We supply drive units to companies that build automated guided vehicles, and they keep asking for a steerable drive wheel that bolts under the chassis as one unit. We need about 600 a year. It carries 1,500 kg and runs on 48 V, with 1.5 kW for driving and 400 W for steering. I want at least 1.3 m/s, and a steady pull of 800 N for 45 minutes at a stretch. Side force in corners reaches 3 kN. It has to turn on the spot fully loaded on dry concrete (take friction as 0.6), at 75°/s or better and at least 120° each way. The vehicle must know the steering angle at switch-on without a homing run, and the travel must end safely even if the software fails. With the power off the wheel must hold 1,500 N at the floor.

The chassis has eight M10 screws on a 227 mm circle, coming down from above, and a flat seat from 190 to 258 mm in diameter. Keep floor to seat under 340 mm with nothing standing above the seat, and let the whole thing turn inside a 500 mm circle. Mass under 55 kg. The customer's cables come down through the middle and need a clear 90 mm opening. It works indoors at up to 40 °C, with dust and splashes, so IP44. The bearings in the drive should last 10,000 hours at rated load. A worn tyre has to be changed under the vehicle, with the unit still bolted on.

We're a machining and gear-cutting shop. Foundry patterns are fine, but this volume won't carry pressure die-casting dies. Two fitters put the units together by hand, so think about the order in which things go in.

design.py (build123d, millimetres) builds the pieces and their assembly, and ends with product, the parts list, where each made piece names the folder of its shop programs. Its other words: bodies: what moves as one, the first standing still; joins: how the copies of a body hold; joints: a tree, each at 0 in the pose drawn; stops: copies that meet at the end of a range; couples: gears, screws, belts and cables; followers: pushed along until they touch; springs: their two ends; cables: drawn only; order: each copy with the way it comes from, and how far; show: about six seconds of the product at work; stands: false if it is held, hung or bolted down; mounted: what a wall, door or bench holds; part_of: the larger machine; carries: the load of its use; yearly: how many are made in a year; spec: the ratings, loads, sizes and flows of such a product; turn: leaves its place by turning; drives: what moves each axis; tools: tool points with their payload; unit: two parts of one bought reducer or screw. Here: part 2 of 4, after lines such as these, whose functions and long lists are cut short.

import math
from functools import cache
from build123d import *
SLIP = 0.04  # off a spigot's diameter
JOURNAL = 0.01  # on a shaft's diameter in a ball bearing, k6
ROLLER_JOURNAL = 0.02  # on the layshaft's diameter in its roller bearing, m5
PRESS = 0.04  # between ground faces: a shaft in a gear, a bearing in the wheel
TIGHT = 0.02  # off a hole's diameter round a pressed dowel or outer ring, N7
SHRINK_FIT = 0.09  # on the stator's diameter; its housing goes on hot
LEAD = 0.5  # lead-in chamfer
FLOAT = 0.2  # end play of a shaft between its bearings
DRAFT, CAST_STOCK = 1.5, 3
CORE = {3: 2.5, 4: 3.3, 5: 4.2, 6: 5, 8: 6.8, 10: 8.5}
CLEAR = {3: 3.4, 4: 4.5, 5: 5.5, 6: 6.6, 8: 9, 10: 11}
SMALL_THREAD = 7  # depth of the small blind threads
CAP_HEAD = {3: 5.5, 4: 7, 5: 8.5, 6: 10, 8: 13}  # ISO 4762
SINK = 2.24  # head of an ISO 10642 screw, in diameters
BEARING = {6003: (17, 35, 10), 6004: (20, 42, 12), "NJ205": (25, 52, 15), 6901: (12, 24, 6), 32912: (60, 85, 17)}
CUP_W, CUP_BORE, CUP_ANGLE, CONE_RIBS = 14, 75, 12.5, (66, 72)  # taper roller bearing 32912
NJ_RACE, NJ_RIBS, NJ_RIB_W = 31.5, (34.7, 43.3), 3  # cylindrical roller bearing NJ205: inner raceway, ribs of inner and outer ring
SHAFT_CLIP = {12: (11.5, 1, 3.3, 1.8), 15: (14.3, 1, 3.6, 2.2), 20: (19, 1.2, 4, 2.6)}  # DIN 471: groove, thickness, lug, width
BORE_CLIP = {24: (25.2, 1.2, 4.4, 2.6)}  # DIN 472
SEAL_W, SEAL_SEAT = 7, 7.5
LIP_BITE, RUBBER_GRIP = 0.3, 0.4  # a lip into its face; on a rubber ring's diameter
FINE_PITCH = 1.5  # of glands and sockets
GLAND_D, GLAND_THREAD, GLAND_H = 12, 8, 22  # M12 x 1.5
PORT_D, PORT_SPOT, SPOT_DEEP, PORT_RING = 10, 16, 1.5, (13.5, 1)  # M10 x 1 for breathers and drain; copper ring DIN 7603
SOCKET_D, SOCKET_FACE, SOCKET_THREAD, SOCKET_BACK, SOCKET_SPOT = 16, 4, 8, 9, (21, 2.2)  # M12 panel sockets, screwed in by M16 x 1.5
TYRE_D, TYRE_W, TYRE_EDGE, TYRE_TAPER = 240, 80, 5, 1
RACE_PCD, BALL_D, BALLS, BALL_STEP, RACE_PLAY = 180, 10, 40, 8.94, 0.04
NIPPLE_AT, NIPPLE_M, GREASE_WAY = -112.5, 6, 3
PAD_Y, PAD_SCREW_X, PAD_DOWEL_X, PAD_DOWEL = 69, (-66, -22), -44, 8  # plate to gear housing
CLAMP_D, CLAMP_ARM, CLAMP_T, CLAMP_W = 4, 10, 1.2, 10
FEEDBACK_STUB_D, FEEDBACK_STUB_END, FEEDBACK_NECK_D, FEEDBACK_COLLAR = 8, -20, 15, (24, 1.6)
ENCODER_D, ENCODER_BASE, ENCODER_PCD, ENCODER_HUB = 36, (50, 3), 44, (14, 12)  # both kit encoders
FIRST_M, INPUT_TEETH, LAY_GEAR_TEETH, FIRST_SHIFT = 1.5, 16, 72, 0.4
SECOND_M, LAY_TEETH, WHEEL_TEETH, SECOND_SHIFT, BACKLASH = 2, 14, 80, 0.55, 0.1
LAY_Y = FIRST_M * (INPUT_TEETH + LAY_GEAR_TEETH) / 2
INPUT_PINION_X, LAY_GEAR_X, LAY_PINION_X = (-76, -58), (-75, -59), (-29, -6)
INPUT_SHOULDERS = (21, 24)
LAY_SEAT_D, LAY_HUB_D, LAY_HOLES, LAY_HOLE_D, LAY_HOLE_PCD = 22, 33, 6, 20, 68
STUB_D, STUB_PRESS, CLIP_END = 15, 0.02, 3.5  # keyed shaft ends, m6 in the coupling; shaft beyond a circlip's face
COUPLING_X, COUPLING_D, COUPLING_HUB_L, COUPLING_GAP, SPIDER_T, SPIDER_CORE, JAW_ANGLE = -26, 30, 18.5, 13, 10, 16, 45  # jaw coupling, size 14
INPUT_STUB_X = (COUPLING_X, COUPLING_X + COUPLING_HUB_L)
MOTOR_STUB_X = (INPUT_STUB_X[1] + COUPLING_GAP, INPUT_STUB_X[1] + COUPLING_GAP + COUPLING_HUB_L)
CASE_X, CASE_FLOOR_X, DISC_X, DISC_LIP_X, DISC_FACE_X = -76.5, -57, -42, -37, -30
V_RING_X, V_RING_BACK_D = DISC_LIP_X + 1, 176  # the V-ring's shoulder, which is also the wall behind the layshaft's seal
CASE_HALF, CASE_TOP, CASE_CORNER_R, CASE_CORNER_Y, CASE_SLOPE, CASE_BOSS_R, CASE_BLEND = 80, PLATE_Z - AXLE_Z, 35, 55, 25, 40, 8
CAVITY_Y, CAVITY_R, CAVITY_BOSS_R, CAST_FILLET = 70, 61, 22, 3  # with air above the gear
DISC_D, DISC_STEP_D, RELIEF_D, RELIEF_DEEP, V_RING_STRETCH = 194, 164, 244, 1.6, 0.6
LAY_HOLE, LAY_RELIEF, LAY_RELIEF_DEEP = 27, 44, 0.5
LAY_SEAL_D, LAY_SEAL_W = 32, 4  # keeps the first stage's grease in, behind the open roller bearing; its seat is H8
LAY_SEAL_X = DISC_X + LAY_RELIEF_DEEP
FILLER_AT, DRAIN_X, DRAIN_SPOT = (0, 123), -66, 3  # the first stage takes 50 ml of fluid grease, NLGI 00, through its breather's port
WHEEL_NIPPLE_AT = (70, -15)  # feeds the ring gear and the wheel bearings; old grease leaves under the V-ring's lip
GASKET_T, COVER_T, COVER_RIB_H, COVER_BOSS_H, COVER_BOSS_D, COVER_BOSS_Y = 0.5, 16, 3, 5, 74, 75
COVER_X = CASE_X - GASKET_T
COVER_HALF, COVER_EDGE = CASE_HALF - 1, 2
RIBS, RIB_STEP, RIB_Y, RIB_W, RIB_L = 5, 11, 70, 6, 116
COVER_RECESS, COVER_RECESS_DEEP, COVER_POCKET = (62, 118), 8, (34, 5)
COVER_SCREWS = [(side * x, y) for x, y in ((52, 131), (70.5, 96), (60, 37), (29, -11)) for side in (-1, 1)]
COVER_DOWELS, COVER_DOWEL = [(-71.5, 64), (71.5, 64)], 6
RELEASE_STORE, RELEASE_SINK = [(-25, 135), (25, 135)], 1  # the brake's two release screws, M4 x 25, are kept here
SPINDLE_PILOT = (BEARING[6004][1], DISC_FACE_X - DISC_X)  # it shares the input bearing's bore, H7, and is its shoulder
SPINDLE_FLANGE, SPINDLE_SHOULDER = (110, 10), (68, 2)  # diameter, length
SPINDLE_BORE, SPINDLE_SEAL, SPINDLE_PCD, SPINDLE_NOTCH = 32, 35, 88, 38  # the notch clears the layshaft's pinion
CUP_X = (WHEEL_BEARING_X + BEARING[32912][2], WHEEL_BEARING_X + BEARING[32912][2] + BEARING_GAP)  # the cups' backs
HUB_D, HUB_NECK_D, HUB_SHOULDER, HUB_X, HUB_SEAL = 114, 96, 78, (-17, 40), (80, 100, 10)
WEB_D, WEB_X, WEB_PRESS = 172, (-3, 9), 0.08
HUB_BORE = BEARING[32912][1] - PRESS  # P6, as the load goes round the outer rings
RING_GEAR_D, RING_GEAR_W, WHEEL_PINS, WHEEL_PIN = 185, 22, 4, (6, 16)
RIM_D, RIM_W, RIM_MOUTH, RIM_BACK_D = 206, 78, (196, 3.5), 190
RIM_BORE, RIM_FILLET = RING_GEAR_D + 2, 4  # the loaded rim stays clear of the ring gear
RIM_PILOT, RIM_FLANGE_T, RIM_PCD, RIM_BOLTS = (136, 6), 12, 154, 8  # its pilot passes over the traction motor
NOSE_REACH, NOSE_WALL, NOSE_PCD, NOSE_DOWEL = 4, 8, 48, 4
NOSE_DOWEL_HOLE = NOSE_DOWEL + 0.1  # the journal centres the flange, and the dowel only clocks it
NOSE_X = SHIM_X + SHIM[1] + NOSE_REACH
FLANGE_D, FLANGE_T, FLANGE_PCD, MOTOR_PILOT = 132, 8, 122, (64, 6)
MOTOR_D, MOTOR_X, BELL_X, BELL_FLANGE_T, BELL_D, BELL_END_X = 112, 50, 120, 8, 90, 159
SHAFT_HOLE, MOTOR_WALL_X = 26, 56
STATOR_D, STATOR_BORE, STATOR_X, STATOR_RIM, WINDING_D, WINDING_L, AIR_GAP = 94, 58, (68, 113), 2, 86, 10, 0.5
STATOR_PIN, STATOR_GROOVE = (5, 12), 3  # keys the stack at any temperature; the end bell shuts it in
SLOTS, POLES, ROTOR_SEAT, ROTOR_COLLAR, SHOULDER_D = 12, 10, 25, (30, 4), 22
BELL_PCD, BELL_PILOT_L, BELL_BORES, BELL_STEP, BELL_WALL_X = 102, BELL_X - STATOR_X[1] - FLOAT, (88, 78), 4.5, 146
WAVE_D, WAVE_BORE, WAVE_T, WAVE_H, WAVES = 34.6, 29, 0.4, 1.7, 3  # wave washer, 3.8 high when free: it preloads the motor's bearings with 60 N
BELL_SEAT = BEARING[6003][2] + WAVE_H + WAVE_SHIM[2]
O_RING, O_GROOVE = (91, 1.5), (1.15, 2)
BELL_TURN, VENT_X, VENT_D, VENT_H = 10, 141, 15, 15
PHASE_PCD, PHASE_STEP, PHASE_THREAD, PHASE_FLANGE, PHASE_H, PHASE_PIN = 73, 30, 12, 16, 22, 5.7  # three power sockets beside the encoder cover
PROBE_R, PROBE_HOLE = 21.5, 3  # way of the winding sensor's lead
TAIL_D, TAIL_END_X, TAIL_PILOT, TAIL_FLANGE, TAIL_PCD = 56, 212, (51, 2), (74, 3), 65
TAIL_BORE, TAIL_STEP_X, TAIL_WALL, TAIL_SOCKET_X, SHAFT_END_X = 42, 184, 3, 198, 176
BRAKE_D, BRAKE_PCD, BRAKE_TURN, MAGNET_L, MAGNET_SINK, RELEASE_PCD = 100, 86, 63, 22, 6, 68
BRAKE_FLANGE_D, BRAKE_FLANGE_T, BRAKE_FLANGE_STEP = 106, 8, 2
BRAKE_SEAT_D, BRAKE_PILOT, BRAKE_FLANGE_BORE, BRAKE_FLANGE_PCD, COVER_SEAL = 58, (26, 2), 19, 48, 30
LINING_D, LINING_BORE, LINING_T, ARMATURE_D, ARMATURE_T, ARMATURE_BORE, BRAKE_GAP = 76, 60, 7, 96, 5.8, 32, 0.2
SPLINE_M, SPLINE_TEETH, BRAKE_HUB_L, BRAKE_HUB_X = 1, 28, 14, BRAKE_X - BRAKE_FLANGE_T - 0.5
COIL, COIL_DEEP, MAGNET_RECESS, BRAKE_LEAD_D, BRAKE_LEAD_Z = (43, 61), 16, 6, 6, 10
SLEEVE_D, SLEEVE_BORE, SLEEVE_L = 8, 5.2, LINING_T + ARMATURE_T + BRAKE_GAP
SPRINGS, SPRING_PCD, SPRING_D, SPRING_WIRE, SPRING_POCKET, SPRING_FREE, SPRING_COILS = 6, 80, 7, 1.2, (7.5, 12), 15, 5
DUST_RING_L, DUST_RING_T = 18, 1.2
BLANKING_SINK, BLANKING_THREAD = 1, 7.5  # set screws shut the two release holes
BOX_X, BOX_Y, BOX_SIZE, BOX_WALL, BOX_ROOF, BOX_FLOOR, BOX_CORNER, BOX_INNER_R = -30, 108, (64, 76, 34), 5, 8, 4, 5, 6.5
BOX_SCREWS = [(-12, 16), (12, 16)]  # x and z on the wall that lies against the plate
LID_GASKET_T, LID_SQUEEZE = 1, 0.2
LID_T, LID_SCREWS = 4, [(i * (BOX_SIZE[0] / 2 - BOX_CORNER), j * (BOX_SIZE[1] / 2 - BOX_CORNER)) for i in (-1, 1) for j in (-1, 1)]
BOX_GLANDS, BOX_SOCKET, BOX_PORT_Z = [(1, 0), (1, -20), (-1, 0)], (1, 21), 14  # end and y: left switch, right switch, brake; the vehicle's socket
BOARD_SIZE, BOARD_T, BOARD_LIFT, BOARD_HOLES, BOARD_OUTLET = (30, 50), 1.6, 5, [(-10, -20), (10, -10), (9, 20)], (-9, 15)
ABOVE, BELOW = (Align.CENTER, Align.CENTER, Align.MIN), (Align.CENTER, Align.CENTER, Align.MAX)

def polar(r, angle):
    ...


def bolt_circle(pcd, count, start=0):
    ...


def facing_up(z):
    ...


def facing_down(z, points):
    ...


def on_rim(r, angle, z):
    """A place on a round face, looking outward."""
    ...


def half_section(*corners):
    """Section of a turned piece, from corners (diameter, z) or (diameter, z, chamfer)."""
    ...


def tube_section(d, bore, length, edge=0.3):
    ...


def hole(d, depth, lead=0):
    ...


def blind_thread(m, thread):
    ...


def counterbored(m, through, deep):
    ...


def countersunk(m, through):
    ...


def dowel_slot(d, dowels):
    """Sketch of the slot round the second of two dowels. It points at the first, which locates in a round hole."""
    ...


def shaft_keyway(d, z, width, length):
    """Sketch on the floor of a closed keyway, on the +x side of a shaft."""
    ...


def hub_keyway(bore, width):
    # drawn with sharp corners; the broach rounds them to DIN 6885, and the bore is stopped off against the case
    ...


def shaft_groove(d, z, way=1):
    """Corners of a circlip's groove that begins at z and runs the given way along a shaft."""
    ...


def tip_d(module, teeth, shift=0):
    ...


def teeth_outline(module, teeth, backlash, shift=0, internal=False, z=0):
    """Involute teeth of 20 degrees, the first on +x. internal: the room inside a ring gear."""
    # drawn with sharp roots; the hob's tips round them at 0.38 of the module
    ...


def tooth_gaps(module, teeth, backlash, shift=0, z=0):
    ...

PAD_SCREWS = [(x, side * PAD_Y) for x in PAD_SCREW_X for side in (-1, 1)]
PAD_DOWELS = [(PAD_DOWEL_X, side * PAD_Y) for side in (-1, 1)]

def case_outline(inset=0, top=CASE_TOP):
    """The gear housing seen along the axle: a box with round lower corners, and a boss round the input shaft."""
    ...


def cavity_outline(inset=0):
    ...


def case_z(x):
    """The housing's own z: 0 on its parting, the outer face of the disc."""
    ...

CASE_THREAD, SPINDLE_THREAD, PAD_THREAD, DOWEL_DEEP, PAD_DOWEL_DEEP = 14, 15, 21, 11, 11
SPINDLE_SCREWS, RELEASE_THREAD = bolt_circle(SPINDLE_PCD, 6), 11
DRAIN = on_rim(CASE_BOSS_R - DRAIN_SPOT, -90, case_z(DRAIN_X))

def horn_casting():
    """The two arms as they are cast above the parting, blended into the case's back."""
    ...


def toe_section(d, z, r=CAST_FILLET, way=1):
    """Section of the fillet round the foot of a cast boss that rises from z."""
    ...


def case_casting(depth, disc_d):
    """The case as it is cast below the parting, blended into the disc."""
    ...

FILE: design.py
def make_gear_housing():
    face, floor, lip, back, disc = (case_z(x) for x in (CASE_X, CASE_FLOOR_X, DISC_LIP_X, V_RING_X, DISC_FACE_X))
    with BuildPart() as housing:
        add(case_casting(-face, DISC_D))
        add(horn_casting())
        split(bisect_by=Plane.XZ.offset(-CASE_TOP), keep=Keep.TOP)  # milled flat for the plate
        revolve(half_section((0, 0), (DISC_D, 0), (DISC_D, lip), (V_RING_BACK_D, lip), (V_RING_BACK_D, back), (DISC_STEP_D, back), (DISC_STEP_D, disc, LEAD), (0, disc)), Axis.Z)
        revolve(half_section((DISC_D, -RELIEF_DEEP), (RELIEF_D, -RELIEF_DEEP), (RELIEF_D, 0), (DISC_D, 0)), Axis.Z, mode=Mode.SUBTRACT)  # clears rim and tyre
        extrude(Pos(0, 0, floor) * cavity_outline(), floor - face, dir=(0, 0, -1), mode=Mode.SUBTRACT)
        with Locations(*facing_down(floor, [(0, LAY_Y)])):
            hole(BEARING["NJ205"][1] - TIGHT, -floor, LEAD)
            hole(LAY_RELIEF, LAY_RELIEF_DEEP - floor)
            hole(LAY_HOLE, disc - floor)
        with Locations(*facing_down(case_z(LAY_SEAL_X), [(0, LAY_Y)])):
            hole(LAY_SEAL_D, LAY_SEAL_W, LEAD)
        with Locations(*facing_down(floor, [(0, 0)])):
            hole(SPINDLE_PILOT[0], -floor, LEAD)
        with Locations(*facing_down(face, COVER_SCREWS)):
            blind_thread(6, CASE_THREAD)
        with Locations(*facing_down(face, COVER_DOWELS)):
            hole(COVER_DOWEL - TIGHT, DOWEL_DEEP)
        with Locations(*facing_down(face, RELEASE_STORE)):
            blind_thread(4, RELEASE_THREAD)
        with Locations(DRAIN):
            Cylinder(PORT_SPOT / 2, DRAIN_SPOT, align=ABOVE, mode=Mode.SUBTRACT)
            hole(PORT_D, CASE_BOSS_R / 2)
        with Locations(facing_up(disc)):
            hole(*SPINDLE_PILOT, LEAD)
            with Locations(WHEEL_NIPPLE_AT):
                hole(NIPPLE_M, disc)
            with Locations(*SPINDLE_SCREWS):
                blind_thread(8, SPINDLE_THREAD)
        with Locations(*(Location((y, CASE_TOP, case_z(x)), (-90, 0, 0)) for x, y in PAD_SCREWS)):
            blind_thread(10, PAD_THREAD)
        with Locations(*(Location((y, CASE_TOP, case_z(x)), (-90, 0, 0)) for x, y in PAD_DOWELS)):
            hole(PAD_DOWEL - TIGHT, PAD_DOWEL_DEEP)
    return housing.part


def make_cover_gasket():
    with BuildPart() as gasket:
        with BuildSketch():
            add(case_outline(CASE_HALF - COVER_HALF))
            add(cavity_outline(), mode=Mode.SUBTRACT)
            with Locations(*COVER_SCREWS, *COVER_DOWELS):
                Circle(CLEAR[6] / 2, mode=Mode.SUBTRACT)
            with Locations(*RELEASE_STORE):
                Circle(CLEAR[4] / 2, mode=Mode.SUBTRACT)
        extrude(amount=GASKET_T)
    return gasket.part


def recess_outline():
    """Room for grease beside the layshaft gear."""
    with BuildSketch() as recess:
        with Locations((0, CAVITY_Y)):
            Circle(COVER_RECESS[1] / 2)
        with Locations((0, LAY_Y)):
            Circle(COVER_RECESS[0] / 2, mode=Mode.SUBTRACT)
        Circle(LAY_Y - COVER_RECESS[0] / 2 + 4, mode=Mode.SUBTRACT)
        fillet([v for v in recess.vertices() if v.Y < LAY_Y - 1], 2 * CAST_FILLET)
    return recess.sketch


def cover_casting(stock=0):
    """The cover's outer shape, parted level with the floor of its recess. Its z is 0 on the joint face, and it lies toward -z."""
    outline = Pos(0, 0, -COVER_RECESS_DEEP) * case_outline(CASE_HALF - COVER_HALF)
    with BuildPart() as cover:
        extrude(outline, COVER_T - COVER_RECESS_DEEP, dir=(0, 0, -1), taper=DRAFT)
        fillet(cover.edges().group_by(Axis.Z)[0], COVER_EDGE)
        extrude(outline, COVER_RECESS_DEEP + stock, dir=(0, 0, 1), taper=DRAFT)
        with BuildSketch(facing_up(-COVER_T)):
            with Locations((0, RIB_Y)), GridLocations(1, RIB_STEP, 1, RIBS):
                SlotOverall(RIB_L, RIB_W)
        extrude(amount=-COVER_RIB_H, taper=20)
        for y, d in ((COVER_BOSS_Y, COVER_BOSS_D), (0, BRAKE_SEAT_D)):
            with BuildSketch(facing_up(-COVER_T)):
                with Locations((0, y)):
                    Circle(d / 2 + 0.5)
            extrude(amount=-COVER_BOSS_H, taper=6)
        roots = cover.edges().filter_by(Plane.XY).filter_by_position(Axis.Z, -COVER_T - 0.01, -COVER_T + 0.01)
        fillet([e for e in roots if abs(e.center().X) < RIB_L / 2 + 4 and abs(e.center().Y - COVER_BOSS_Y) < COVER_BOSS_D / 2 + 2], COVER_EDGE)
        with BuildPart():
            revolve(toe_section(BRAKE_SEAT_D, -COVER_T, COVER_EDGE + 0.5, -1), Axis.Z)
            extrude(Pos(0, 0, -COVER_T) * case_outline(CASE_HALF - COVER_HALF + COVER_EDGE + 0.5), COVER_BOSS_H, dir=(0, 0, -1), mode=Mode.INTERSECT)
        with BuildPart(mode=Mode.SUBTRACT) as recess:
            extrude(Pos(0, 0, CAST_STOCK) * recess_outline(), COVER_RECESS_DEEP + CAST_STOCK, dir=(0, 0, -1), taper=5)
            fillet(recess.edges().group_by(Axis.Z)[0], CAST_FILLET)
    return cover.part


BRAKE_FLANGE_SCREWS, BRAKE_FLANGE_THREAD, COVER_SINK = bolt_circle(BRAKE_FLANGE_PCD, 4, 45), 10, 7


def make_housing_cover():
    depth = COVER_T + COVER_BOSS_H
    with BuildPart() as cover:
        add(cover_casting())
        with Locations((0, LAY_Y)):
            hole(BEARING[6004][1], BEARING[6004][2] + FLOAT, LEAD)
            hole(COVER_POCKET[0], BEARING[6004][2] + COVER_POCKET[1])
        hole(BEARING[6003][1], BEARING[6003][2] + FLOAT, LEAD)
        hole(COVER_SEAL, BEARING[6003][2] + FLOAT + SEAL_SEAT)
        with Locations(COVER_DOWELS[0]):
            hole(COVER_DOWEL, DOWEL_DEEP)
        extrude(dowel_slot(COVER_DOWEL, COVER_DOWELS), -DOWEL_DEEP, mode=Mode.SUBTRACT)
        with Locations(*facing_down(-depth, [(0, 0)])):
            hole(BRAKE_PILOT[0], depth, LEAD)
        with Locations(*facing_down(-depth, COVER_SCREWS)):
            counterbored(6, depth, COVER_BOSS_H + COVER_SINK)
        with Locations(*facing_down(-COVER_T, RELEASE_STORE)):
            counterbored(4, COVER_T, RELEASE_SINK)
        with Locations(*facing_down(-depth, [FILLER_AT])):
            hole(PORT_SPOT, COVER_BOSS_H + SPOT_DEEP)
            hole(PORT_D, depth)
        with Locations(*facing_down(-depth, BRAKE_FLANGE_SCREWS)):
            blind_thread(5, BRAKE_FLANGE_THREAD)
    return cover.part


# ================================================================ traction gearing: each shaft's z is 0 on the cover's joint face
def shaft_z(x):
    return x - COVER_X


BRAKE_HUB_END = shaft_z(BRAKE_HUB_X) - BRAKE_HUB_L
BRAKE_KEY_Z, INPUT_KEY_Z, LAY_KEY_Z = BRAKE_HUB_END + BRAKE_HUB_L / 2, shaft_z(sum(INPUT_STUB_X) / 2), shaft_z(sum(LAY_GEAR_X) / 2)
INPUT_BEARING_X = DISC_X - BEARING[6004][2]


def make_input_shaft():
    (start, end), (stub, tail), seat = map(shaft_z, INPUT_PINION_X), map(shaft_z, INPUT_STUB_X), shaft_z(INPUT_BEARING_X)
    tip, small, large = tip_d(FIRST_M, INPUT_TEETH, FIRST_SHIFT), BEARING[6003][0] + JOURNAL, BEARING[6004][0] + JOURNAL
    keyed, pressed, (left, right) = STUB_D - SLIP / 2, STUB_D + STUB_PRESS, INPUT_SHOULDERS
    with BuildPart() as shaft:
        revolve(half_section((0, BRAKE_HUB_END - CLIP_END), (keyed, BRAKE_HUB_END - CLIP_END, LEAD), *shaft_groove(keyed, BRAKE_HUB_END, -1), (keyed, shaft_z(BRAKE_HUB_X)),
                             (small, shaft_z(BRAKE_HUB_X), 0.3), (small, 0), (left, 0), (left, start), (tip, start, LEAD), (tip, end, LEAD), (right, end),
                             (right, seat), (large, seat), (large, stub, 1), (pressed, stub), (pressed, tail, LEAD), (0, tail)), Axis.Z)
        extrude(shaft_keyway(STUB_D, BRAKE_KEY_Z, 5, 12), 5, mode=Mode.SUBTRACT)
        extrude(shaft_keyway(STUB_D, INPUT_KEY_Z, 5, 16), 5, mode=Mode.SUBTRACT)
        extrude(tooth_gaps(FIRST_M, INPUT_TEETH, BACKLASH, FIRST_SHIFT, start), seat - start, mode=Mode.SUBTRACT)  # the hob runs out through the shoulder
    return shaft.part


def make_layshaft():
    (start, end), clip = map(shaft_z, LAY_PINION_X), -BEARING[6004][2]
    tip, small, large, seat = tip_d(SECOND_M, LAY_TEETH, SECOND_SHIFT), BEARING[6004][0] + JOURNAL, BEARING["NJ205"][0] + ROLLER_JOURNAL, LAY_SEAT_D + PRESS
    with BuildPart() as shaft:
        revolve(half_section((0, clip - CLIP_END), (small, clip - CLIP_END, LEAD), *shaft_groove(small, clip, -1), (small, 0), (seat, 0, 0.3), (seat, shaft_z(CASE_FLOOR_X)),
                             (large, shaft_z(CASE_FLOOR_X), 0.3), (large, start), (tip, start, LEAD), (tip, end, LEAD), (0, end)), Axis.Z)
        extrude(shaft_keyway(LAY_SEAT_D, LAY_KEY_Z, 6, 14), 6, mode=Mode.SUBTRACT)
        extrude(tooth_gaps(SECOND_M, LAY_TEETH, BACKLASH, SECOND_SHIFT, start), end - start, mode=Mode.SUBTRACT)
    return shaft.part


LAY_GEAR_W, LAY_GEAR_L, LAY_GEAR_HOLES = LAY_GEAR_X[1] - LAY_GEAR_X[0], CASE_FLOOR_X - LAY_GEAR_X[0], bolt_circle(LAY_HOLE_PCD, LAY_HOLES, 30)


def make_layshaft_gear():
    tip = tip_d(FIRST_M, LAY_GEAR_TEETH, -FIRST_SHIFT)
    with BuildPart() as gear:
        revolve(half_section((LAY_SEAT_D, 0, LEAD), (tip, 0, LEAD), (tip, LAY_GEAR_W, LEAD), (LAY_HUB_D, LAY_GEAR_W), (LAY_HUB_D, LAY_GEAR_L), (LAY_SEAT_D, LAY_GEAR_L, 0.3)), Axis.Z)
        hub_keyway(LAY_SEAT_D, 6)
        with Locations(facing_up(LAY_GEAR_W)), Locations(*LAY_GEAR_HOLES):
            hole(LAY_HOLE_D, LAY_GEAR_W)
        extrude(tooth_gaps(FIRST_M, LAY_GEAR_TEETH, BACKLASH, -FIRST_SHIFT), LAY_GEAR_W, mode=Mode.SUBTRACT)
    return gear.part


def jaw_outlines(count, z):
    with BuildSketch(facing_up(z)) as jaws:
        with PolarLocations(0, count, JAW_ANGLE):
            Polygon((0, 0), polar(COUPLING_D, -JAW_ANGLE / 2), polar(COUPLING_D, JAW_ANGLE / 2), align=None)
        Circle(COUPLING_D / 2, mode=Mode.INTERSECT)
        Circle(SPIDER_CORE / 2, mode=Mode.SUBTRACT)
    return jaws.sketch


def make_coupling_hub():
    with BuildPart() as hub:
        revolve(half_section((STUB_D, 0, 0.3), (COUPLING_D, 0, 0.3), (COUPLING_D, COUPLING_HUB_L), (STUB_D, COUPLING_HUB_L)), Axis.Z)
        hub_keyway(STUB_D, 5)
        extrude(jaw_outlines(2, COUPLING_HUB_L), (COUPLING_GAP + SPIDER_T) / 2)
        chamfer(hub.edges().group_by(Axis.Z)[-1].filter_by(GeomType.LINE), 1)  # the jaws find the spider blind
    return hub.part


def make_coupling_spider():
    with BuildPart() as spider:
        with BuildSketch():
            Circle(COUPLING_D / 2)
            Circle(SPIDER_CORE / 4, mode=Mode.SUBTRACT)
        extrude(amount=SPIDER_T / 2, both=True)
        extrude(jaw_outlines(4, 0), SPIDER_T, both=True, mode=Mode.SUBTRACT)
        with PolarLocations((COUPLING_D + SPIDER_CORE) / 4 + 1, 4):  # pips keep it off the hubs' faces
            Cylinder(1.5, COUPLING_GAP)
    return spider.part


# ================================================================ spindle and wheel
SPINDLE_L = NOSE_X - DISC_FACE_X
NOSE_SCREWS, NOSE_DOWEL_AT, NOSE_THREAD, NOSE_DOWEL_DEEP = bolt_circle(NOSE_PCD, 6), polar(NOSE_PCD / 2, 90), 14, 7
MOTOR_SCREWS = bolt_circle(FLANGE_PCD, 4, 45)


def make_wheel_spindle():
    (pilot, reach), (flange, t), (shoulder, step), journal = SPINDLE_PILOT, SPINDLE_FLANGE, SPINDLE_SHOULDER, BEARING[32912][0] - JOURNAL  # h6: the cones slide on
    with BuildPart() as spindle:
        revolve(half_section((SPINDLE_SEAL, -reach, LEAD), (pilot - SLIP, -reach, LEAD), (pilot - SLIP, 0), (flange, 0, LEAD), (flange, t, LEAD), (shoulder, t), (shoulder, t + step),
                             (journal, t + step), (journal, SPINDLE_L, LEAD), (SPINDLE_BORE, SPINDLE_L, LEAD), (SPINDLE_BORE, SEAL_SEAT - reach), (SPINDLE_SEAL, SEAL_SEAT - reach)), Axis.Z)
        with Locations((0, LAY_Y, t)):
            hole(SPINDLE_NOTCH, t)
        with Locations(facing_up(t)), Locations(*SPINDLE_SCREWS):
            countersunk(8, t)
        with Locations(facing_up(SPINDLE_L)):
            with Locations(*NOSE_SCREWS):
                blind_thread(6, NOSE_THREAD)
            with Locations(NOSE_DOWEL_AT):
                hole(NOSE_DOWEL - TIGHT, NOSE_DOWEL_DEEP)
    return spindle.part


def make_motor_flange():
    """Its z is 0 on the spindle's end. It is centred on the ground journal; its nose bears on the shim, and the hub's seal runs on it."""
    journal, face = BEARING[32912][0] + SLIP / 2, MOTOR_X - NOSE_X
    with BuildPart() as flange:
        revolve(half_section((SPINDLE_BORE, 0), (journal, 0), (journal, -NOSE_REACH, LEAD), (HUB_SEAL[0], -NOSE_REACH, 1), (HUB_SEAL[0], face - FLANGE_T), (FLANGE_D, face - FLANGE_T, LEAD),
                             (FLANGE_D, face, LEAD), (MOTOR_PILOT[0], face, 1), (MOTOR_PILOT[0], NOSE_WALL), (SPINDLE_BORE, NOSE_WALL)), Axis.Z)
        with Locations(facing_up(NOSE_WALL)):
            with Locations(*NOSE_SCREWS):
                countersunk(6, NOSE_WALL)
            with Locations(NOSE_DOWEL_AT):
                hole(NOSE_DOWEL_HOLE, NOSE_WALL)
        with Locations(facing_up(face)), Locations(*MOTOR_SCREWS):
            hole(5, FLANGE_T)
    return flange.part


WHEEL_PIN_X, WHEEL_PIN_AT = sum(WEB_X) / 2, [22.5 + k * 360 / WHEEL_PINS for k in range(WHEEL_PINS)]
WHEEL_PIN_DEEP, WHEEL_SCREWS = WHEEL_PIN[1] + 0.5, bolt_circle(RIM_PCD, RIM_BOLTS)


def make_wheel_hub():
    """Its z is 0 under the middle of the tread."""
    (start, end), (_, seal, seal_w), web, pilot = HUB_X, HUB_SEAL, WEB_D + WEB_PRESS, RIM_PILOT[0] - SLIP
    with BuildPart() as hub:
        revolve(half_section((HUB_BORE, start, 1), (HUB_NECK_D, start, LEAD), (HUB_NECK_D, WEB_X[0]), (web, WEB_X[0], LEAD), (web, WEB_X[1], LEAD), (pilot, WEB_X[1]),
                             (pilot, WEB_X[1] + RIM_PILOT[1], 1), (HUB_D, WEB_X[1] + RIM_PILOT[1]), (HUB_D, end, LEAD), (seal, end, 1), (seal, end - seal_w), (HUB_BORE, end - seal_w, 1),
                             (HUB_BORE, CUP_X[1]), (HUB_SHOULDER, CUP_X[1]), (HUB_SHOULDER, CUP_X[0]), (HUB_BORE, CUP_X[0])), Axis.Z)
        with Locations(facing_up(WEB_X[1])), Locations(*WHEEL_SCREWS):
            hole(8, WEB_X[1] - WEB_X[0])
        with Locations(*(on_rim(RING_GEAR_D / 2, a, WHEEL_PIN_X) for a in WHEEL_PIN_AT)):
            hole(WHEEL_PIN[0] - TIGHT, WHEEL_PIN_DEEP)
    return hub.part


RING_GEAR_L, RING_GEAR_BORE = WEB_X[1] - LAY_PINION_X[0], SECOND_M * (WHEEL_TEETH - 1.6 + 2 * SECOND_SHIFT)  # short tips clear the pinion's roots


def make_ring_gear():
    with BuildPart() as gear:
        revolve(half_section((RING_GEAR_BORE, 0), (RING_GEAR_D, 0, 0.3), (RING_GEAR_D, RING_GEAR_L, RIM_FILLET - 1), (WEB_D, RING_GEAR_L, LEAD), (WEB_D, RING_GEAR_W), (RING_GEAR_BORE, RING_GEAR_W)), Axis.Z)
        with Locations(*(on_rim(RING_GEAR_D / 2, a, WHEEL_PIN_X - LAY_PINION_X[0]) for a in WHEEL_PIN_AT)):
            hole(WHEEL_PIN[0], WHEEL_PIN_DEEP)
        extrude(teeth_outline(SECOND_M, WHEEL_TEETH, BACKLASH, SECOND_SHIFT, True), RING_GEAR_W, dir=(0, 0, 1), mode=Mode.SUBTRACT)
    return gear.part


def make_wheel_rim():
    face, (mouth, deep) = WEB_X[1] + RIM_FLANGE_T, RIM_MOUTH
    with BuildPart() as rim:
        revolve(half_section((mouth, -RIM_W / 2, 1), (RIM_D, -RIM_W / 2), (RIM_D, RIM_W / 2), (RIM_BACK_D, RIM_W / 2, 1), (RIM_BACK_D, face), (RIM_PILOT[0], face, LEAD),
                             (RIM_PILOT[0], WEB_X[1], LEAD), (RIM_BORE, WEB_X[1]), (RIM_BORE, deep - RIM_W / 2, 1), (mouth, deep - RIM_W / 2)), Axis.Z)
        roots = rim.edges().filter_by(GeomType.CIRCLE).filter_by_position(Axis.Z, WEB_X[1] - 0.1, face + 0.1)
        fillet([edge for edge in roots if 2 * edge.radius > RING_GEAR_D], RIM_FILLET)
        with Locations(facing_up(face)), Locations(*WHEEL_SCREWS):
            hole(CLEAR[8], RIM_FLANGE_T)
    return rim.part

def make_tyre():
    with BuildPart() as tyre:
        with BuildSketch(Plane.XZ) as section:
            Polygon((RIM_D / 2, -RIM_W / 2), (TYRE_D / 2, TYRE_TAPER - TYRE_W / 2), (TYRE_D / 2, TYRE_W / 2 - TYRE_TAPER), (RIM_D / 2, RIM_W / 2), align=None)
            fillet(section.vertices().group_by(Axis.X)[-1], TYRE_EDGE)
        revolve(axis=Axis.Z)
    return tyre.part


def make_v_ring():
    reach, bore = LAY_PINION_X[0] - V_RING_X + LIP_BITE, DISC_STEP_D - V_RING_STRETCH
    with BuildPart() as ring:
        revolve(half_section((bore, 0), (DISC_STEP_D + 9, 0), (DISC_STEP_D + 9, 3.5), (DISC_STEP_D + 4, 4), (DISC_STEP_D + 14, reach - 0.8),
                             (DISC_STEP_D + 14, reach), (DISC_STEP_D + 12, reach), (DISC_STEP_D, 4.5), (bore, 4.5)), Axis.Z)
    return ring.part


# ================================================================ traction motor
def motor_z(x):
    """The motor housing's and the motor shaft's own z: 0 on the face that bolts to the motor flange."""
    return x - MOTOR_X


BELL_SCREWS, BELL_THREAD, BELL_SINK = bolt_circle(BELL_PCD, 4, 45 + BELL_TURN), 10, 4.2
STATOR_PIN_Z = motor_z(sum(STATOR_X) / 2)


def make_motor_housing():
    (pilot, reach), bearing, room = MOTOR_PILOT, BEARING[6003], STATOR_D - 2 * STATOR_RIM
    wall, seat, end = map(motor_z, (MOTOR_WALL_X, STATOR_X[0], BELL_X))
    with BuildPart() as housing:
        revolve(half_section((SHAFT_HOLE, -reach), (pilot - SLIP, -reach, LEAD), (pilot - SLIP, 0), (FLANGE_D, 0, LEAD), (FLANGE_D, FLANGE_T, LEAD), (MOTOR_D, FLANGE_T), (MOTOR_D, end, LEAD),
                             (STATOR_D, end, 0.8), (STATOR_D, seat), (room, seat), (room, wall), (bearing[1], wall, LEAD), (bearing[1], wall - bearing[2]), (SHAFT_HOLE, wall - bearing[2])), Axis.Z)
        with Locations(facing_up(FLANGE_T)), Locations(*MOTOR_SCREWS):
            hole(CLEAR[5], FLANGE_T)
        with Locations(facing_up(end)), Locations(*BELL_SCREWS):
            blind_thread(4, BELL_THREAD)
        with Locations(on_rim(MOTOR_D / 2, 0, STATOR_PIN_Z)):
            hole(STATOR_PIN[0] - TIGHT, MOTOR_D / 4)
    return housing.part


STACK, TOOTH_W, YOKE, SHOE = STATOR_X[1] - STATOR_X[0], 7.5, 5.5, 2


def slot_outlines():
    with BuildSketch() as slots:
        Circle(STATOR_D / 2 - YOKE)
        Circle(STATOR_BORE / 2 + SHOE, mode=Mode.SUBTRACT)
        with PolarLocations(STATOR_D / 3, SLOTS):
            Rectangle(STATOR_D / 3, TOOTH_W, mode=Mode.SUBTRACT)
    return slots.sketch


def make_stator_stack():
    with BuildPart() as stack:
        with BuildSketch():
            Circle((STATOR_D + SHRINK_FIT) / 2)
            with Locations((STATOR_D / 2, 0)):
                Rectangle(2 * STATOR_GROOVE, STATOR_PIN[0], mode=Mode.SUBTRACT)
            Circle(STATOR_BORE / 2, mode=Mode.SUBTRACT)
            add(slot_outlines(), mode=Mode.SUBTRACT)
            with PolarLocations(STATOR_BORE / 2 + SHOE / 2, SLOTS, 180 / SLOTS):
                Rectangle(2 * SHOE, 2, mode=Mode.SUBTRACT)
        extrude(amount=STACK)
    return stack.part


def make_stator_windings():
    bore = STATOR_BORE + SHOE
    with BuildPart() as windings:
        extrude(slot_outlines(), STACK)
        revolve(half_section((bore, 0), (WINDING_D, 0), (WINDING_D, -WINDING_L, 2), (bore, -WINDING_L, 2)), Axis.Z)
        revolve(half_section((bore, STACK), (WINDING_D, STACK), (WINDING_D, STACK + WINDING_L, 2), (bore, STACK + WINDING_L, 2)), Axis.Z)
    return windings.part


def make_magnet_rotor():
    r = STATOR_BORE / 2 - AIR_GAP
    with BuildPart() as rotor:
        with BuildSketch():
            Circle(r)
            Circle(ROTOR_SEAT / 2, mode=Mode.SUBTRACT)
            with PolarLocations(r, POLES):  # gaps between the magnets
                Rectangle(6, 2, mode=Mode.SUBTRACT)
        extrude(amount=STACK)
        hub_keyway(ROTOR_SEAT, 6)
    return rotor.part


MOTOR_KEY_Z, ROTOR_KEY_Z = motor_z(sum(MOTOR_STUB_X) / 2), motor_z(sum(STATOR_X) / 2)


def make_motor_shaft():
    (start, stub), (seat, seat_end), (collar, t) = map(motor_z, MOTOR_STUB_X), map(motor_z, STATOR_X), ROTOR_COLLAR
    front, rear, tail, end = map(motor_z, (MOTOR_WALL_X, BELL_WALL_X, BELL_END_X, SHAFT_END_X))
    journal, keyed, pressed = BEARING[6003][0] + JOURNAL, STUB_D + STUB_PRESS, ROTOR_SEAT + PRESS
    with BuildPart() as shaft:
        revolve(half_section((0, start), (keyed, start, LEAD), (keyed, stub), (journal, stub, 0.3), (journal, front), (SHOULDER_D, front), (SHOULDER_D, seat - t), (collar, seat - t, LEAD),
                             (collar, seat), (pressed, seat), (pressed, seat_end, LEAD), (SHOULDER_D, seat_end), (SHOULDER_D, rear), (journal, rear), (journal, tail, LEAD),
                             (FEEDBACK_STUB_D, tail), (FEEDBACK_STUB_D, end, LEAD), (0, end)), Axis.Z)
        extrude(shaft_keyway(STUB_D, MOTOR_KEY_Z, 5, 16), 5, mode=Mode.SUBTRACT)
        extrude(shaft_keyway(ROTOR_SEAT, ROTOR_KEY_Z, 6, 28), 6, mode=Mode.SUBTRACT)
    return shaft.part


TAIL_SCREWS, BELL_L, O_RING_Z = bolt_circle(TAIL_PCD, 3, 60 - BELL_TURN), BELL_END_X - BELL_X, -BELL_PILOT_L / 2
BELL_HOLES, BELL_ENCODER_SCREWS = bolt_circle(BELL_PCD, 4, 45), bolt_circle(ENCODER_PCD, 2, 90 - BELL_TURN)
PHASES, BELL_PHASES = ([polar(PHASE_PCD / 2, k * PHASE_STEP - turn) for k in (-1, 0, 1)] for turn in (0, BELL_TURN))
BELL_PROBE, PHASE_TAPPED = polar(PROBE_R, 180 - BELL_TURN), SOCKET_THREAD + 2.5


def make_end_bell():
    pilot, bearing, wall, (tail, reach) = STATOR_D - SLIP, BEARING[6003], BELL_WALL_X - BELL_X, TAIL_PILOT
    groove, half = STATOR_D - 2 * O_GROOVE[0], O_GROOVE[1] / 2
    with BuildPart() as bell:
        revolve(half_section((BELL_BORES[0], -BELL_PILOT_L), (pilot, -BELL_PILOT_L, LEAD), (pilot, O_RING_Z - half), (groove, O_RING_Z - half), (groove, O_RING_Z + half),
                             (pilot, O_RING_Z + half), (pilot, 0), (MOTOR_D, 0, LEAD), (MOTOR_D, BELL_FLANGE_T, 1), (BELL_D, BELL_FLANGE_T), (BELL_D, BELL_L, LEAD),
                             (tail - SLIP, BELL_L), (tail - SLIP, BELL_L + reach, 0.3), (SHAFT_HOLE, BELL_L + reach), (SHAFT_HOLE, wall + BELL_SEAT),
                             (bearing[1], wall + BELL_SEAT), (bearing[1], wall, LEAD), (BELL_BORES[1], wall), (BELL_BORES[1], BELL_STEP), (BELL_BORES[0], BELL_STEP)), Axis.Z)
        with Locations(facing_up(BELL_FLANGE_T)), Locations(*BELL_HOLES):
            counterbored(4, BELL_FLANGE_T, BELL_SINK)
        with Locations(facing_up(BELL_L)), Locations(*TAIL_SCREWS):
            blind_thread(3, SMALL_THREAD)
        with Locations(facing_up(BELL_L + reach)), Locations(*BELL_ENCODER_SCREWS):
            blind_thread(3, SMALL_THREAD)
        with Locations(facing_up(BELL_L)), Locations(*BELL_PHASES):
            hole(PHASE_THREAD, PHASE_TAPPED)
            hole(PHASE_THREAD - FINE_PITCH, BELL_L - wall)
        with Locations(facing_up(BELL_L + reach)), Locations(BELL_PROBE):
            hole(PROBE_HOLE, BELL_L + reach - wall)
        with Locations(on_rim(BELL_D / 2, 180, VENT_X - BELL_X - 1)):
            hole(PORT_SPOT, SPOT_DEEP)
            hole(PORT_D, BELL_D / 4)
    return bell.part


TAIL_HOLES, TAIL_L, TAIL_NOTCH = bolt_circle(TAIL_PCD, 3, 60), TAIL_END_X - BELL_END_X, PHASE_FLANGE + 0.5


def make_encoder_cover():
    (flange, t), step = TAIL_FLANGE, TAIL_STEP_X - BELL_END_X
    with BuildPart() as cover:
        revolve(half_section((TAIL_PILOT[0], 0, LEAD), (flange, 0), (flange, t, LEAD), (TAIL_D, t), (TAIL_D, TAIL_L, 2), (0, TAIL_L), (0, TAIL_L - TAIL_WALL),
                             (TAIL_BORE, TAIL_L - TAIL_WALL), (TAIL_BORE, step), (TAIL_PILOT[0], step)), Axis.Z)
        with Locations(facing_up(t)), Locations(*TAIL_HOLES):
            hole(CLEAR[3], t)
        with Locations(facing_up(t)), Locations(*PHASES):
            hole(TAIL_NOTCH, t)
        with Locations(on_rim(TAIL_D / 2, 90, TAIL_SOCKET_X - BELL_END_X)):
            hole(*SOCKET_SPOT)
            hole(SOCKET_D, TAIL_D / 4)
    return cover.part


def make_breather():
    with BuildPart() as plug:
        revolve(half_section((4, -6), (PORT_D, -6, LEAD), (PORT_D, 0), (VENT_D, 0), (VENT_D, 3), (PORT_D, 3), (PORT_D, 5), (VENT_D, 5, 1), (VENT_D, VENT_H, 2), (0, VENT_H), (0, 8), (4, 8)), Axis.Z)
        with Locations(facing_up(VENT_H)), PolarLocations(VENT_D / 2 + 0.2, 16):
            hole(1.6, VENT_H - 5)
    return plug.part


# ================================================================ brake: each piece's z points away from the housing
BRAKE_SCREWS, RELEASE_HOLES, SPRING_PLACES = bolt_circle(BRAKE_PCD, 3), bolt_circle(RELEASE_PCD, 2, -60), bolt_circle(SPRING_PCD, SPRINGS, 30)
BRAKE_LEAD_AT, BRAKE_FLANGE_HOLES = 60, bolt_circle(BRAKE_FLANGE_PCD, 4, 45 + BRAKE_TURN)


def make_brake_flange():
    (pilot, reach), step = BRAKE_PILOT, BRAKE_FLANGE_T - BRAKE_FLANGE_STEP
    with BuildPart() as flange:
        revolve(half_section((BRAKE_FLANGE_BORE, -reach), (pilot - SLIP, -reach, LEAD), (pilot - SLIP, 0), (BRAKE_FLANGE_D, 0, 1), (BRAKE_FLANGE_D, step, 1), (BRAKE_D, step),
                             (BRAKE_D, BRAKE_FLANGE_T, LEAD), (BRAKE_FLANGE_BORE, BRAKE_FLANGE_T, LEAD)), Axis.Z)
        with Locations(facing_up(BRAKE_FLANGE_T)):
            with Locations(*BRAKE_SCREWS):
                hole(5, BRAKE_FLANGE_T)
            with Locations(*BRAKE_FLANGE_HOLES):
                countersunk(5, BRAKE_FLANGE_T)
    return flange.part


def make_brake_hub():
    with BuildPart() as hub:
        revolve(tube_section(tip_d(SPLINE_M, SPLINE_TEETH), STUB_D, BRAKE_HUB_L, 0.3), Axis.Z)
        hub_keyway(STUB_D, 5)
        extrude(tooth_gaps(SPLINE_M, SPLINE_TEETH, BACKLASH), BRAKE_HUB_L, mode=Mode.SUBTRACT)
    return hub.part


def make_brake_rotor():
    with BuildPart() as rotor:
        revolve(half_section((0, 1), (LINING_BORE, 1), (LINING_BORE, 0), (LINING_D, 0), (LINING_D, LINING_T), (LINING_BORE, LINING_T), (LINING_BORE, LINING_T - 1), (0, LINING_T - 1)), Axis.Z)
        extrude(teeth_outline(SPLINE_M, SPLINE_TEETH, BACKLASH, 0, True), LINING_T, dir=(0, 0, 1), mode=Mode.SUBTRACT)
    return rotor.part


NOTCH_W = SLEEVE_D + 0.3


def make_brake_armature():
    with BuildPart() as armature:
        with BuildSketch():
            Circle(ARMATURE_D / 2)
            Circle(ARMATURE_BORE / 2, mode=Mode.SUBTRACT)
            with PolarLocations(BRAKE_PCD / 2 + NOTCH_W / 2, 3):  # it slides on the three sleeves
                SlotCenterToCenter(NOTCH_W, NOTCH_W, mode=Mode.SUBTRACT)
        extrude(amount=ARMATURE_T)
        with Locations(facing_up(ARMATURE_T)), Locations(*RELEASE_HOLES):  # the two release screws, M4 x 25, free the brake by hand and end 3 short of the lining
            hole(4, ARMATURE_T)
    return armature.part


def make_brake_magnet():
    with BuildPart() as magnet:
        revolve(half_section((0, MAGNET_RECESS), (ARMATURE_BORE, MAGNET_RECESS), (ARMATURE_BORE, 0), (BRAKE_D, 0, LEAD), (BRAKE_D, MAGNET_L, 1), (0, MAGNET_L)), Axis.Z)
        with BuildSketch():
            Circle(COIL[1] / 2)
            Circle(COIL[0] / 2, mode=Mode.SUBTRACT)
        extrude(amount=COIL_DEEP, mode=Mode.SUBTRACT)
        with Locations(*facing_down(0, SPRING_PLACES)):
            hole(*SPRING_POCKET)
        with Locations(facing_up(MAGNET_L)):
            with Locations(*BRAKE_SCREWS):
                counterbored(5, MAGNET_L, MAGNET_SINK)
            with Locations(*RELEASE_HOLES):
                hole(CORE[5], MAGNET_L)
                hole(5, BLANKING_THREAD)
        with Locations(on_rim(BRAKE_D / 2, BRAKE_LEAD_AT, BRAKE_LEAD_Z)):
            hole(BRAKE_LEAD_D, (BRAKE_D - COIL[1]) / 2 + 1)
    return magnet.part


def make_brake_coil():
    with BuildPart() as coil:
        revolve(half_section((COIL[0] + 0.2, 0.5), (COIL[1] - 0.2, 0.5), (COIL[1] - 0.2, COIL_DEEP, LEAD), (COIL[0] + 0.2, COIL_DEEP, LEAD)), Axis.Z)
    return coil.part


def make_brake_sleeve():
    with BuildPart() as sleeve:
        revolve(half_section((SLEEVE_BORE, 0), (SLEEVE_D, 0, 0.3), (SLEEVE_D, SLEEVE_L, 0.3), (SLEEVE_BORE, SLEEVE_L)), Axis.Z)
    return sleeve.part


SPRING_FITTED = SPRING_POCKET[1] + BRAKE_GAP


def make_brake_spring():
    with BuildPart() as spring:
        with BuildSketch():
            Circle(SPRING_D / 2)
            Circle(SPRING_D / 2 - SPRING_WIRE, mode=Mode.SUBTRACT)
        extrude(amount=SPRING_FITTED)
    return spring.part


def make_dust_ring():
    d, bore = BRAKE_D + 2 * DUST_RING_T, BRAKE_D - RUBBER_GRIP
    with BuildPart() as ring:
        revolve(half_section((bore, 0), (d + 2, 0), (d + 2, 5.5, 0.5), (d, 6.5), (d, DUST_RING_L, LEAD), (bore, DUST_RING_L)), Axis.Z)
    return ring.part


# ================================================================ terminal box
LID_THREAD, ROOM_Y = 10, (BOX_ROOF - BOX_WALL) / 2


def on_box_end(end, y):
    return Location((end * BOX_SIZE[0] / 2, y, BOX_PORT_Z), (0, end * 90, 0))


def box_room():
    with BuildSketch() as room:
        with Locations((0, ROOM_Y)):
            Rectangle(BOX_SIZE[0] - 2 * BOX_WALL, BOX_SIZE[1] - BOX_WALL - BOX_ROOF)
        with Locations(*(at for at in LID_SCREWS if at[1] > 0)):
            Circle(BOX_CORNER - 0.5, mode=Mode.SUBTRACT)
        fillet(room.vertices(), BOX_INNER_R)
    return room.sketch


def make_terminal_box():
    length, width, height = BOX_SIZE
    with BuildPart() as box:
        with BuildSketch():
            RectangleRounded(length, width, BOX_CORNER)
        extrude(amount=height)
        extrude(Pos(0, 0, BOX_FLOOR) * box_room(), height, mode=Mode.SUBTRACT)
        with Locations(facing_up(BOX_FLOOR)), Locations(*BOARD_HOLES):
            hole(3, BOX_FLOOR)
        with Locations(facing_up(height)), Locations(*LID_SCREWS):
            blind_thread(4, LID_THREAD)
        with Locations(*(Location((x, -width / 2, z), (90, 0, 0)) for x, z in BOX_SCREWS)):
            hole(5, BOX_ROOF)
        for d, ports in ((GLAND_D, BOX_GLANDS), (SOCKET_D, [BOX_SOCKET])):
            with Locations(*(on_box_end(*port) for port in ports)):
                hole(d, 3 * BOX_WALL)
    return box.part


def make_lid_gasket():
    with BuildPart() as gasket:
        with BuildSketch():
            RectangleRounded(*BOX_SIZE[:2], BOX_CORNER)
            add(box_room(), mode=Mode.SUBTRACT)
            with Locations(*LID_SCREWS):
                Circle(CLEAR[4] / 2, mode=Mode.SUBTRACT)
        extrude(amount=LID_GASKET_T)
    return gasket.part


def make_terminal_lid():
    with BuildPart() as lid:
        with BuildSketch():
            RectangleRounded(*BOX_SIZE[:2], BOX_CORNER)
            with Locations(*LID_SCREWS):
                Circle(CLEAR[4] / 2, mode=Mode.SUBTRACT)
        extrude(amount=LID_T)
    return lid.part


def make_junction_board():
    with BuildPart() as board:
        with BuildSketch():
            RectangleRounded(*BOARD_SIZE, 2)
            with Locations(*BOARD_HOLES):
                Circle(1.6, mode=Mode.SUBTRACT)
        extrude(amount=BOARD_T)
    return board.part


def make_socket(thread, contacts, pin, face=SOCKET_FACE):
    """A panel socket: its flange on z = 0, its thread and its potted wires behind."""
    flange, room, core, front = thread + 4, thread - 4, thread - 7.6, face - 0.5
    with BuildPart() as socket:
        revolve(half_section((0, -SOCKET_BACK), (core, -SOCKET_BACK), (core, -SOCKET_THREAD), (thread, -SOCKET_THREAD, LEAD), (thread, 0), (flange, 0), (flange, face, 0.4),
                             (room, face), (room, face - 9), (core, face - 9), (core, front), (0, front)), Axis.Z)
        with Locations(facing_up(front)):
            with PolarLocations(0.3 * core, contacts, 180 / contacts):
                hole(pin, 8)
            with Locations((core / 2, 0)):  # keyway
                hole(0.9, 8)
    return socket.part


def make_traction_socket():
    """One pole. The stator's lead comes out through the end bell with its pin crimped on; the shell goes over the pin and is screwed in."""
    shroud = PHASE_FLANGE - 3
    with BuildPart() as socket:
        revolve(half_section((0, -SOCKET_THREAD), (PHASE_THREAD, -SOCKET_THREAD, LEAD), (PHASE_THREAD, 0), (PHASE_FLANGE, 0), (PHASE_FLANGE, SOCKET_FACE, 0.4), (shroud, SOCKET_FACE),
                             (shroud, PHASE_H, 0.4), (shroud - 3, PHASE_H), (shroud - 3, SOCKET_FACE), (PHASE_PIN, SOCKET_FACE), (PHASE_PIN, PHASE_H - 2, 1), (0, PHASE_H - 2)), Axis.Z)
        with Locations((shroud / 2, 0, PHASE_H)):  # keyway
            Box(4, 2, PHASE_H / 2, align=BELOW, mode=Mode.SUBTRACT)
        with Locations(*((side * (PHASE_FLANGE / 2), 0, 1) for side in (-1, 1))):  # flats for the spanner
            Box(2, PHASE_FLANGE, SOCKET_FACE, align=ABOVE, mode=Mode.SUBTRACT)
    return socket.part


# ================================================================ standard parts
def hex_socket(across, depth, z):
    with BuildSketch(facing_up(z - depth)) as socket:
        RegularPolygon(across / 2, 6, major_radius=False)
    return socket.sketch


@cache
def make_cap_screw(m, length):
    with BuildPart() as screw:
        revolve(half_section((0, -length), (m, -length, m / 10), (m, 0), (CAP_HEAD[m], 0), (CAP_HEAD[m], m, m / 10), (0, m)), Axis.Z)
        extrude(hex_socket({3: 2.5, 4: 3, 5: 4, 6: 5, 8: 6}[m], 0.55 * m, m), m, mode=Mode.SUBTRACT)
    return screw.part


@cache
def make_sunk_screw(m, length):
    with BuildPart() as screw:
        revolve(half_section((0, -length), (m, -length, m / 10), (m, (1 - SINK) * m / 2), (SINK * m, 0), (0, 0)), Axis.Z)
        extrude(hex_socket({3: 2, 4: 2.5, 5: 3, 6: 4, 8: 5, 10: 6}[m], 0.44 * m, 0), m, mode=Mode.SUBTRACT)
    return screw.part


@cache
def make_button_screw(m, length):
    with BuildPart() as screw:
        with BuildSketch(Plane.XZ):
            with BuildLine():
                Polyline((0.4 * m, 0.55 * m), (0, 0.55 * m), (0, -length), (0.4 * m, -length), (m / 2, m / 10 - length), (m / 2, 0), (0.95 * m, 0), (0.95 * m, m / 12))
                RadiusArc((0.95 * m, m / 12), (0.4 * m, 0.55 * m), -m)
            make_face()
        revolve(axis=Axis.Z)
        extrude(hex_socket({3: 2, 4: 2.5, 5: 3}[m], 0.35 * m, 0.55 * m), m, mode=Mode.SUBTRACT)
    return screw.part


@cache
def make_set_screw(m):
    with BuildPart() as screw:
        revolve(half_section((0, -m), (m, -m, 0.12 * m), (m, 0), (0, 0)), Axis.Z)
        extrude(hex_socket(m / 2, 0.4 * m, 0), m, mode=Mode.SUBTRACT)
    return screw.part


@cache
def make_dowel(d, length):
    with BuildPart() as dowel:
        revolve(half_section((0, 0), (d, 0, d / 10), (d, length, d / 10), (0, length)), Axis.Z)
    return dowel.part


@cache
def make_key(width, length):
    with BuildPart() as key:
        with BuildSketch():
            SlotOverall(length, width)
        extrude(amount=width)
    return key.part


@cache
def make_bearing_ring(number, outer):
    bore, d, width = BEARING[number]
    split = bore + 0.32 * (d - bore)
    with BuildPart() as ring:
        revolve(half_section((split + 0.6, 0), (d, 0, 0.3), (d, width, 0.3), (split + 0.6, width)) if outer else half_section((bore, 0, 0.3), (split, 0), (split, width), (bore, width, 0.3)), Axis.Z)
    return ring.part


def make_roller_inner():
    """Its one rib on z = 0."""
    (bore, _, width), rib = BEARING["NJ205"], NJ_RIBS[0]
    with BuildPart() as ring:
        revolve(half_section((bore, 0, 1), (rib, 0, 0.3), (rib, NJ_RIB_W), (NJ_RACE, NJ_RIB_W), (NJ_RACE, width, 0.6), (bore, width, 0.6)), Axis.Z)
    return ring.part


def make_roller_outer():
    """With its rollers and cage between its two ribs."""
    (_, d, width), rib, rollers = BEARING["NJ205"], NJ_RIBS[1], NJ_RACE + SLIP
    start, end = NJ_RIB_W + SLIP / 2, width - NJ_RIB_W
    with BuildPart() as ring:
        revolve(half_section((rib, 0), (d, 0, 1), (d, width, 1), (rib, width), (rib, end), (rollers, end, 0.3), (rollers, start, 0.3), (rib, start)), Axis.Z)
    return ring.part


def cup_bore(z):
    return CUP_BORE + 2 * z * math.tan(math.radians(CUP_ANGLE))


def make_bearing_cup():
    """Its back on z = 0."""
    d = BEARING[32912][1]
    with BuildPart() as cup:
        revolve(half_section((CUP_BORE, 0), (d, 0, 1), (d, CUP_W, 0.3), (cup_bore(CUP_W), CUP_W)), Axis.Z)
    return cup.part


def make_bearing_cone():
    """With its rollers and cage, as it lies in the cup."""
    (bore, _, width), (small, large) = BEARING[32912], CONE_RIBS
    with BuildPart() as cone:
        revolve(half_section((bore, 0, 0.3), (small, 0), (small, 1.5), (cup_bore(1.5) - SLIP, 1.5), (cup_bore(CUP_W) - SLIP, CUP_W), (large, CUP_W), (large, width), (bore, width, 1)), Axis.Z)
    return cone.part


def make_ball():
    with BuildPart() as ball:
        Sphere(BALL_D / 2)
    return ball.part


def make_shaft_circlip(d):
    groove, t, lug, width = SHAFT_CLIP[d]
    with BuildPart() as clip:
        with BuildSketch():
            with Locations((0, 0.2 * width)):
                Circle(groove / 2 + 0.8 * width)
            Rectangle(3 * lug, groove, align=(Align.CENTER, Align.MAX))
            Circle(groove / 2 + lug, mode=Mode.INTERSECT)
            Circle(groove / 2, mode=Mode.SUBTRACT)
            Rectangle(0.9 * lug, d, align=(Align.CENTER, Align.MAX), mode=Mode.SUBTRACT)
            with PolarLocations((groove + lug) / 2, 2, -90 - math.degrees(2 * lug / (groove + lug)), 2 * math.degrees(2 * lug / (groove + lug)), endpoint=True):
                Circle(lug / 4, mode=Mode.SUBTRACT)
        extrude(amount=t)
    return clip.part


def make_bore_circlip(d):
    groove, t, lug, width = BORE_CLIP[d]
    with BuildPart() as clip:
        with BuildSketch():
            Circle(groove / 2 + lug)
            with Locations((0, -0.2 * width)):
                Circle(groove / 2 - 0.8 * width, mode=Mode.SUBTRACT)
            with Locations((0, -groove / 2)):
                Rectangle(3.2 * lug, 1.8 * lug)
            Circle(groove / 2, mode=Mode.INTERSECT)
            Rectangle(1.2 * lug, d, align=(Align.CENTER, Align.MAX), mode=Mode.SUBTRACT)
            with Locations(*((side * 1.1 * lug, 0.65 * lug - groove / 2) for side in (-1, 1))):
                Circle(lug / 7, mode=Mode.SUBTRACT)
        extrude(amount=t)
    return clip.part


def make_shaft_seal(d, outside, width=SEAL_W):
    """Air side on z = 0."""
    with BuildPart() as seal:
        revolve(half_section((d + 3, 0), (outside, 0, LEAD), (outside, width, LEAD), (outside - 4, width), (outside - 4, 2), (d + 4.5, 2), (d + 4.5, width - 0.4),
                             (d + 3, width - 0.4), (d, 0.7 * width), (d + 3, 2)), Axis.Z)
    return seal.part


def make_layshaft_seal():
    """Air side on z = 0."""
    d, outside, width = BEARING["NJ205"][0], LAY_SEAL_D, LAY_SEAL_W
    with BuildPart() as seal:
        revolve(half_section((d + 2.4, 0), (outside, 0, LEAD), (outside, width, 0.3), (outside - 2, width), (outside - 2, 1.2), (d + 3.6, 1.2),
                             (d + 1.4, width - 0.6), (d, width - 1)), Axis.Z)
    return seal.part


def make_o_ring():
    with BuildPart() as ring:
        Torus((STATOR_D - O_GROOVE[0]) / 2, O_RING[1] / 2)
    return ring.part


def wave_edge(d):
    rise = (WAVE_H - WAVE_T) / 2
    return Edge.make_spline([(*polar(d / 2, a), rise + polar(rise, WAVES * a)[0]) for a in range(0, 360, 10)], periodic=True)


def make_wave_washer():
    """At its working height, its lower crests on z = 0."""
    with BuildPart() as washer:
        extrude(Face.make_surface_from_curves(wave_edge(WAVE_BORE), wave_edge(WAVE_D)), WAVE_T, dir=(0, 0, 1))
    return washer.part


def make_gland():
    with BuildPart() as gland:
        revolve(half_section((7, -GLAND_THREAD), (GLAND_D, -GLAND_THREAD), (GLAND_D, 5.5), (16.7, 5.5), (16.7, 16), (15.9, 17.1), (GLAND_D, GLAND_H), (7, GLAND_H)), Axis.Z)
        with BuildSketch():
            RegularPolygon(7.5, 6, major_radius=False)
            Circle(3.5, mode=Mode.SUBTRACT)
        extrude(amount=3.5)
    return gland.part


def make_grease_nipple():
    """Flush type, so that no cable catches on it."""
    with BuildPart() as nipple:
        with BuildSketch():
            RegularPolygon(3.5, 6, major_radius=False, rotation=30)
        extrude(amount=3)
        revolve(half_section((2.5, -5.5), (NIPPLE_M, -5.5, 0.6), (NIPPLE_M, 0), (2.5, 0)), Axis.Z)
        with Locations(facing_up(3)):
            hole(2, 2, 1.5)
    return nipple.part


def make_drain_plug():
    with BuildPart() as plug:
        revolve(half_section((0, -8), (PORT_D, -8, 0.7), (PORT_D, 0), (PORT_D + 4, 0), (PORT_D + 4, 3, LEAD), (0, 3)), Axis.Z)
        extrude(hex_socket(5, 5, 3), 5, mode=Mode.SUBTRACT)
    return plug.part


def make_cable_clamp():
    """A P-clip: it lies on z = 0, the lead runs along y, the screw is at +x."""
    r = CLAMP_D / 2 + CLAMP_T
    with BuildPart() as clamp:
        with BuildSketch(Plane.XZ):
            Rectangle(CLAMP_ARM + CLAMP_W / 2, 2 * CLAMP_T, align=(Align.MIN, Align.MIN))
            with Locations((0, r)):
                Circle(r)
                Circle(CLAMP_D / 2, mode=Mode.SUBTRACT)
        extrude(amount=CLAMP_W / 2, both=True)
        with Locations((CLAMP_ARM, 0, 2 * CLAMP_T)):
            hole(4.4, 2 * CLAMP_T)
    return clamp.part
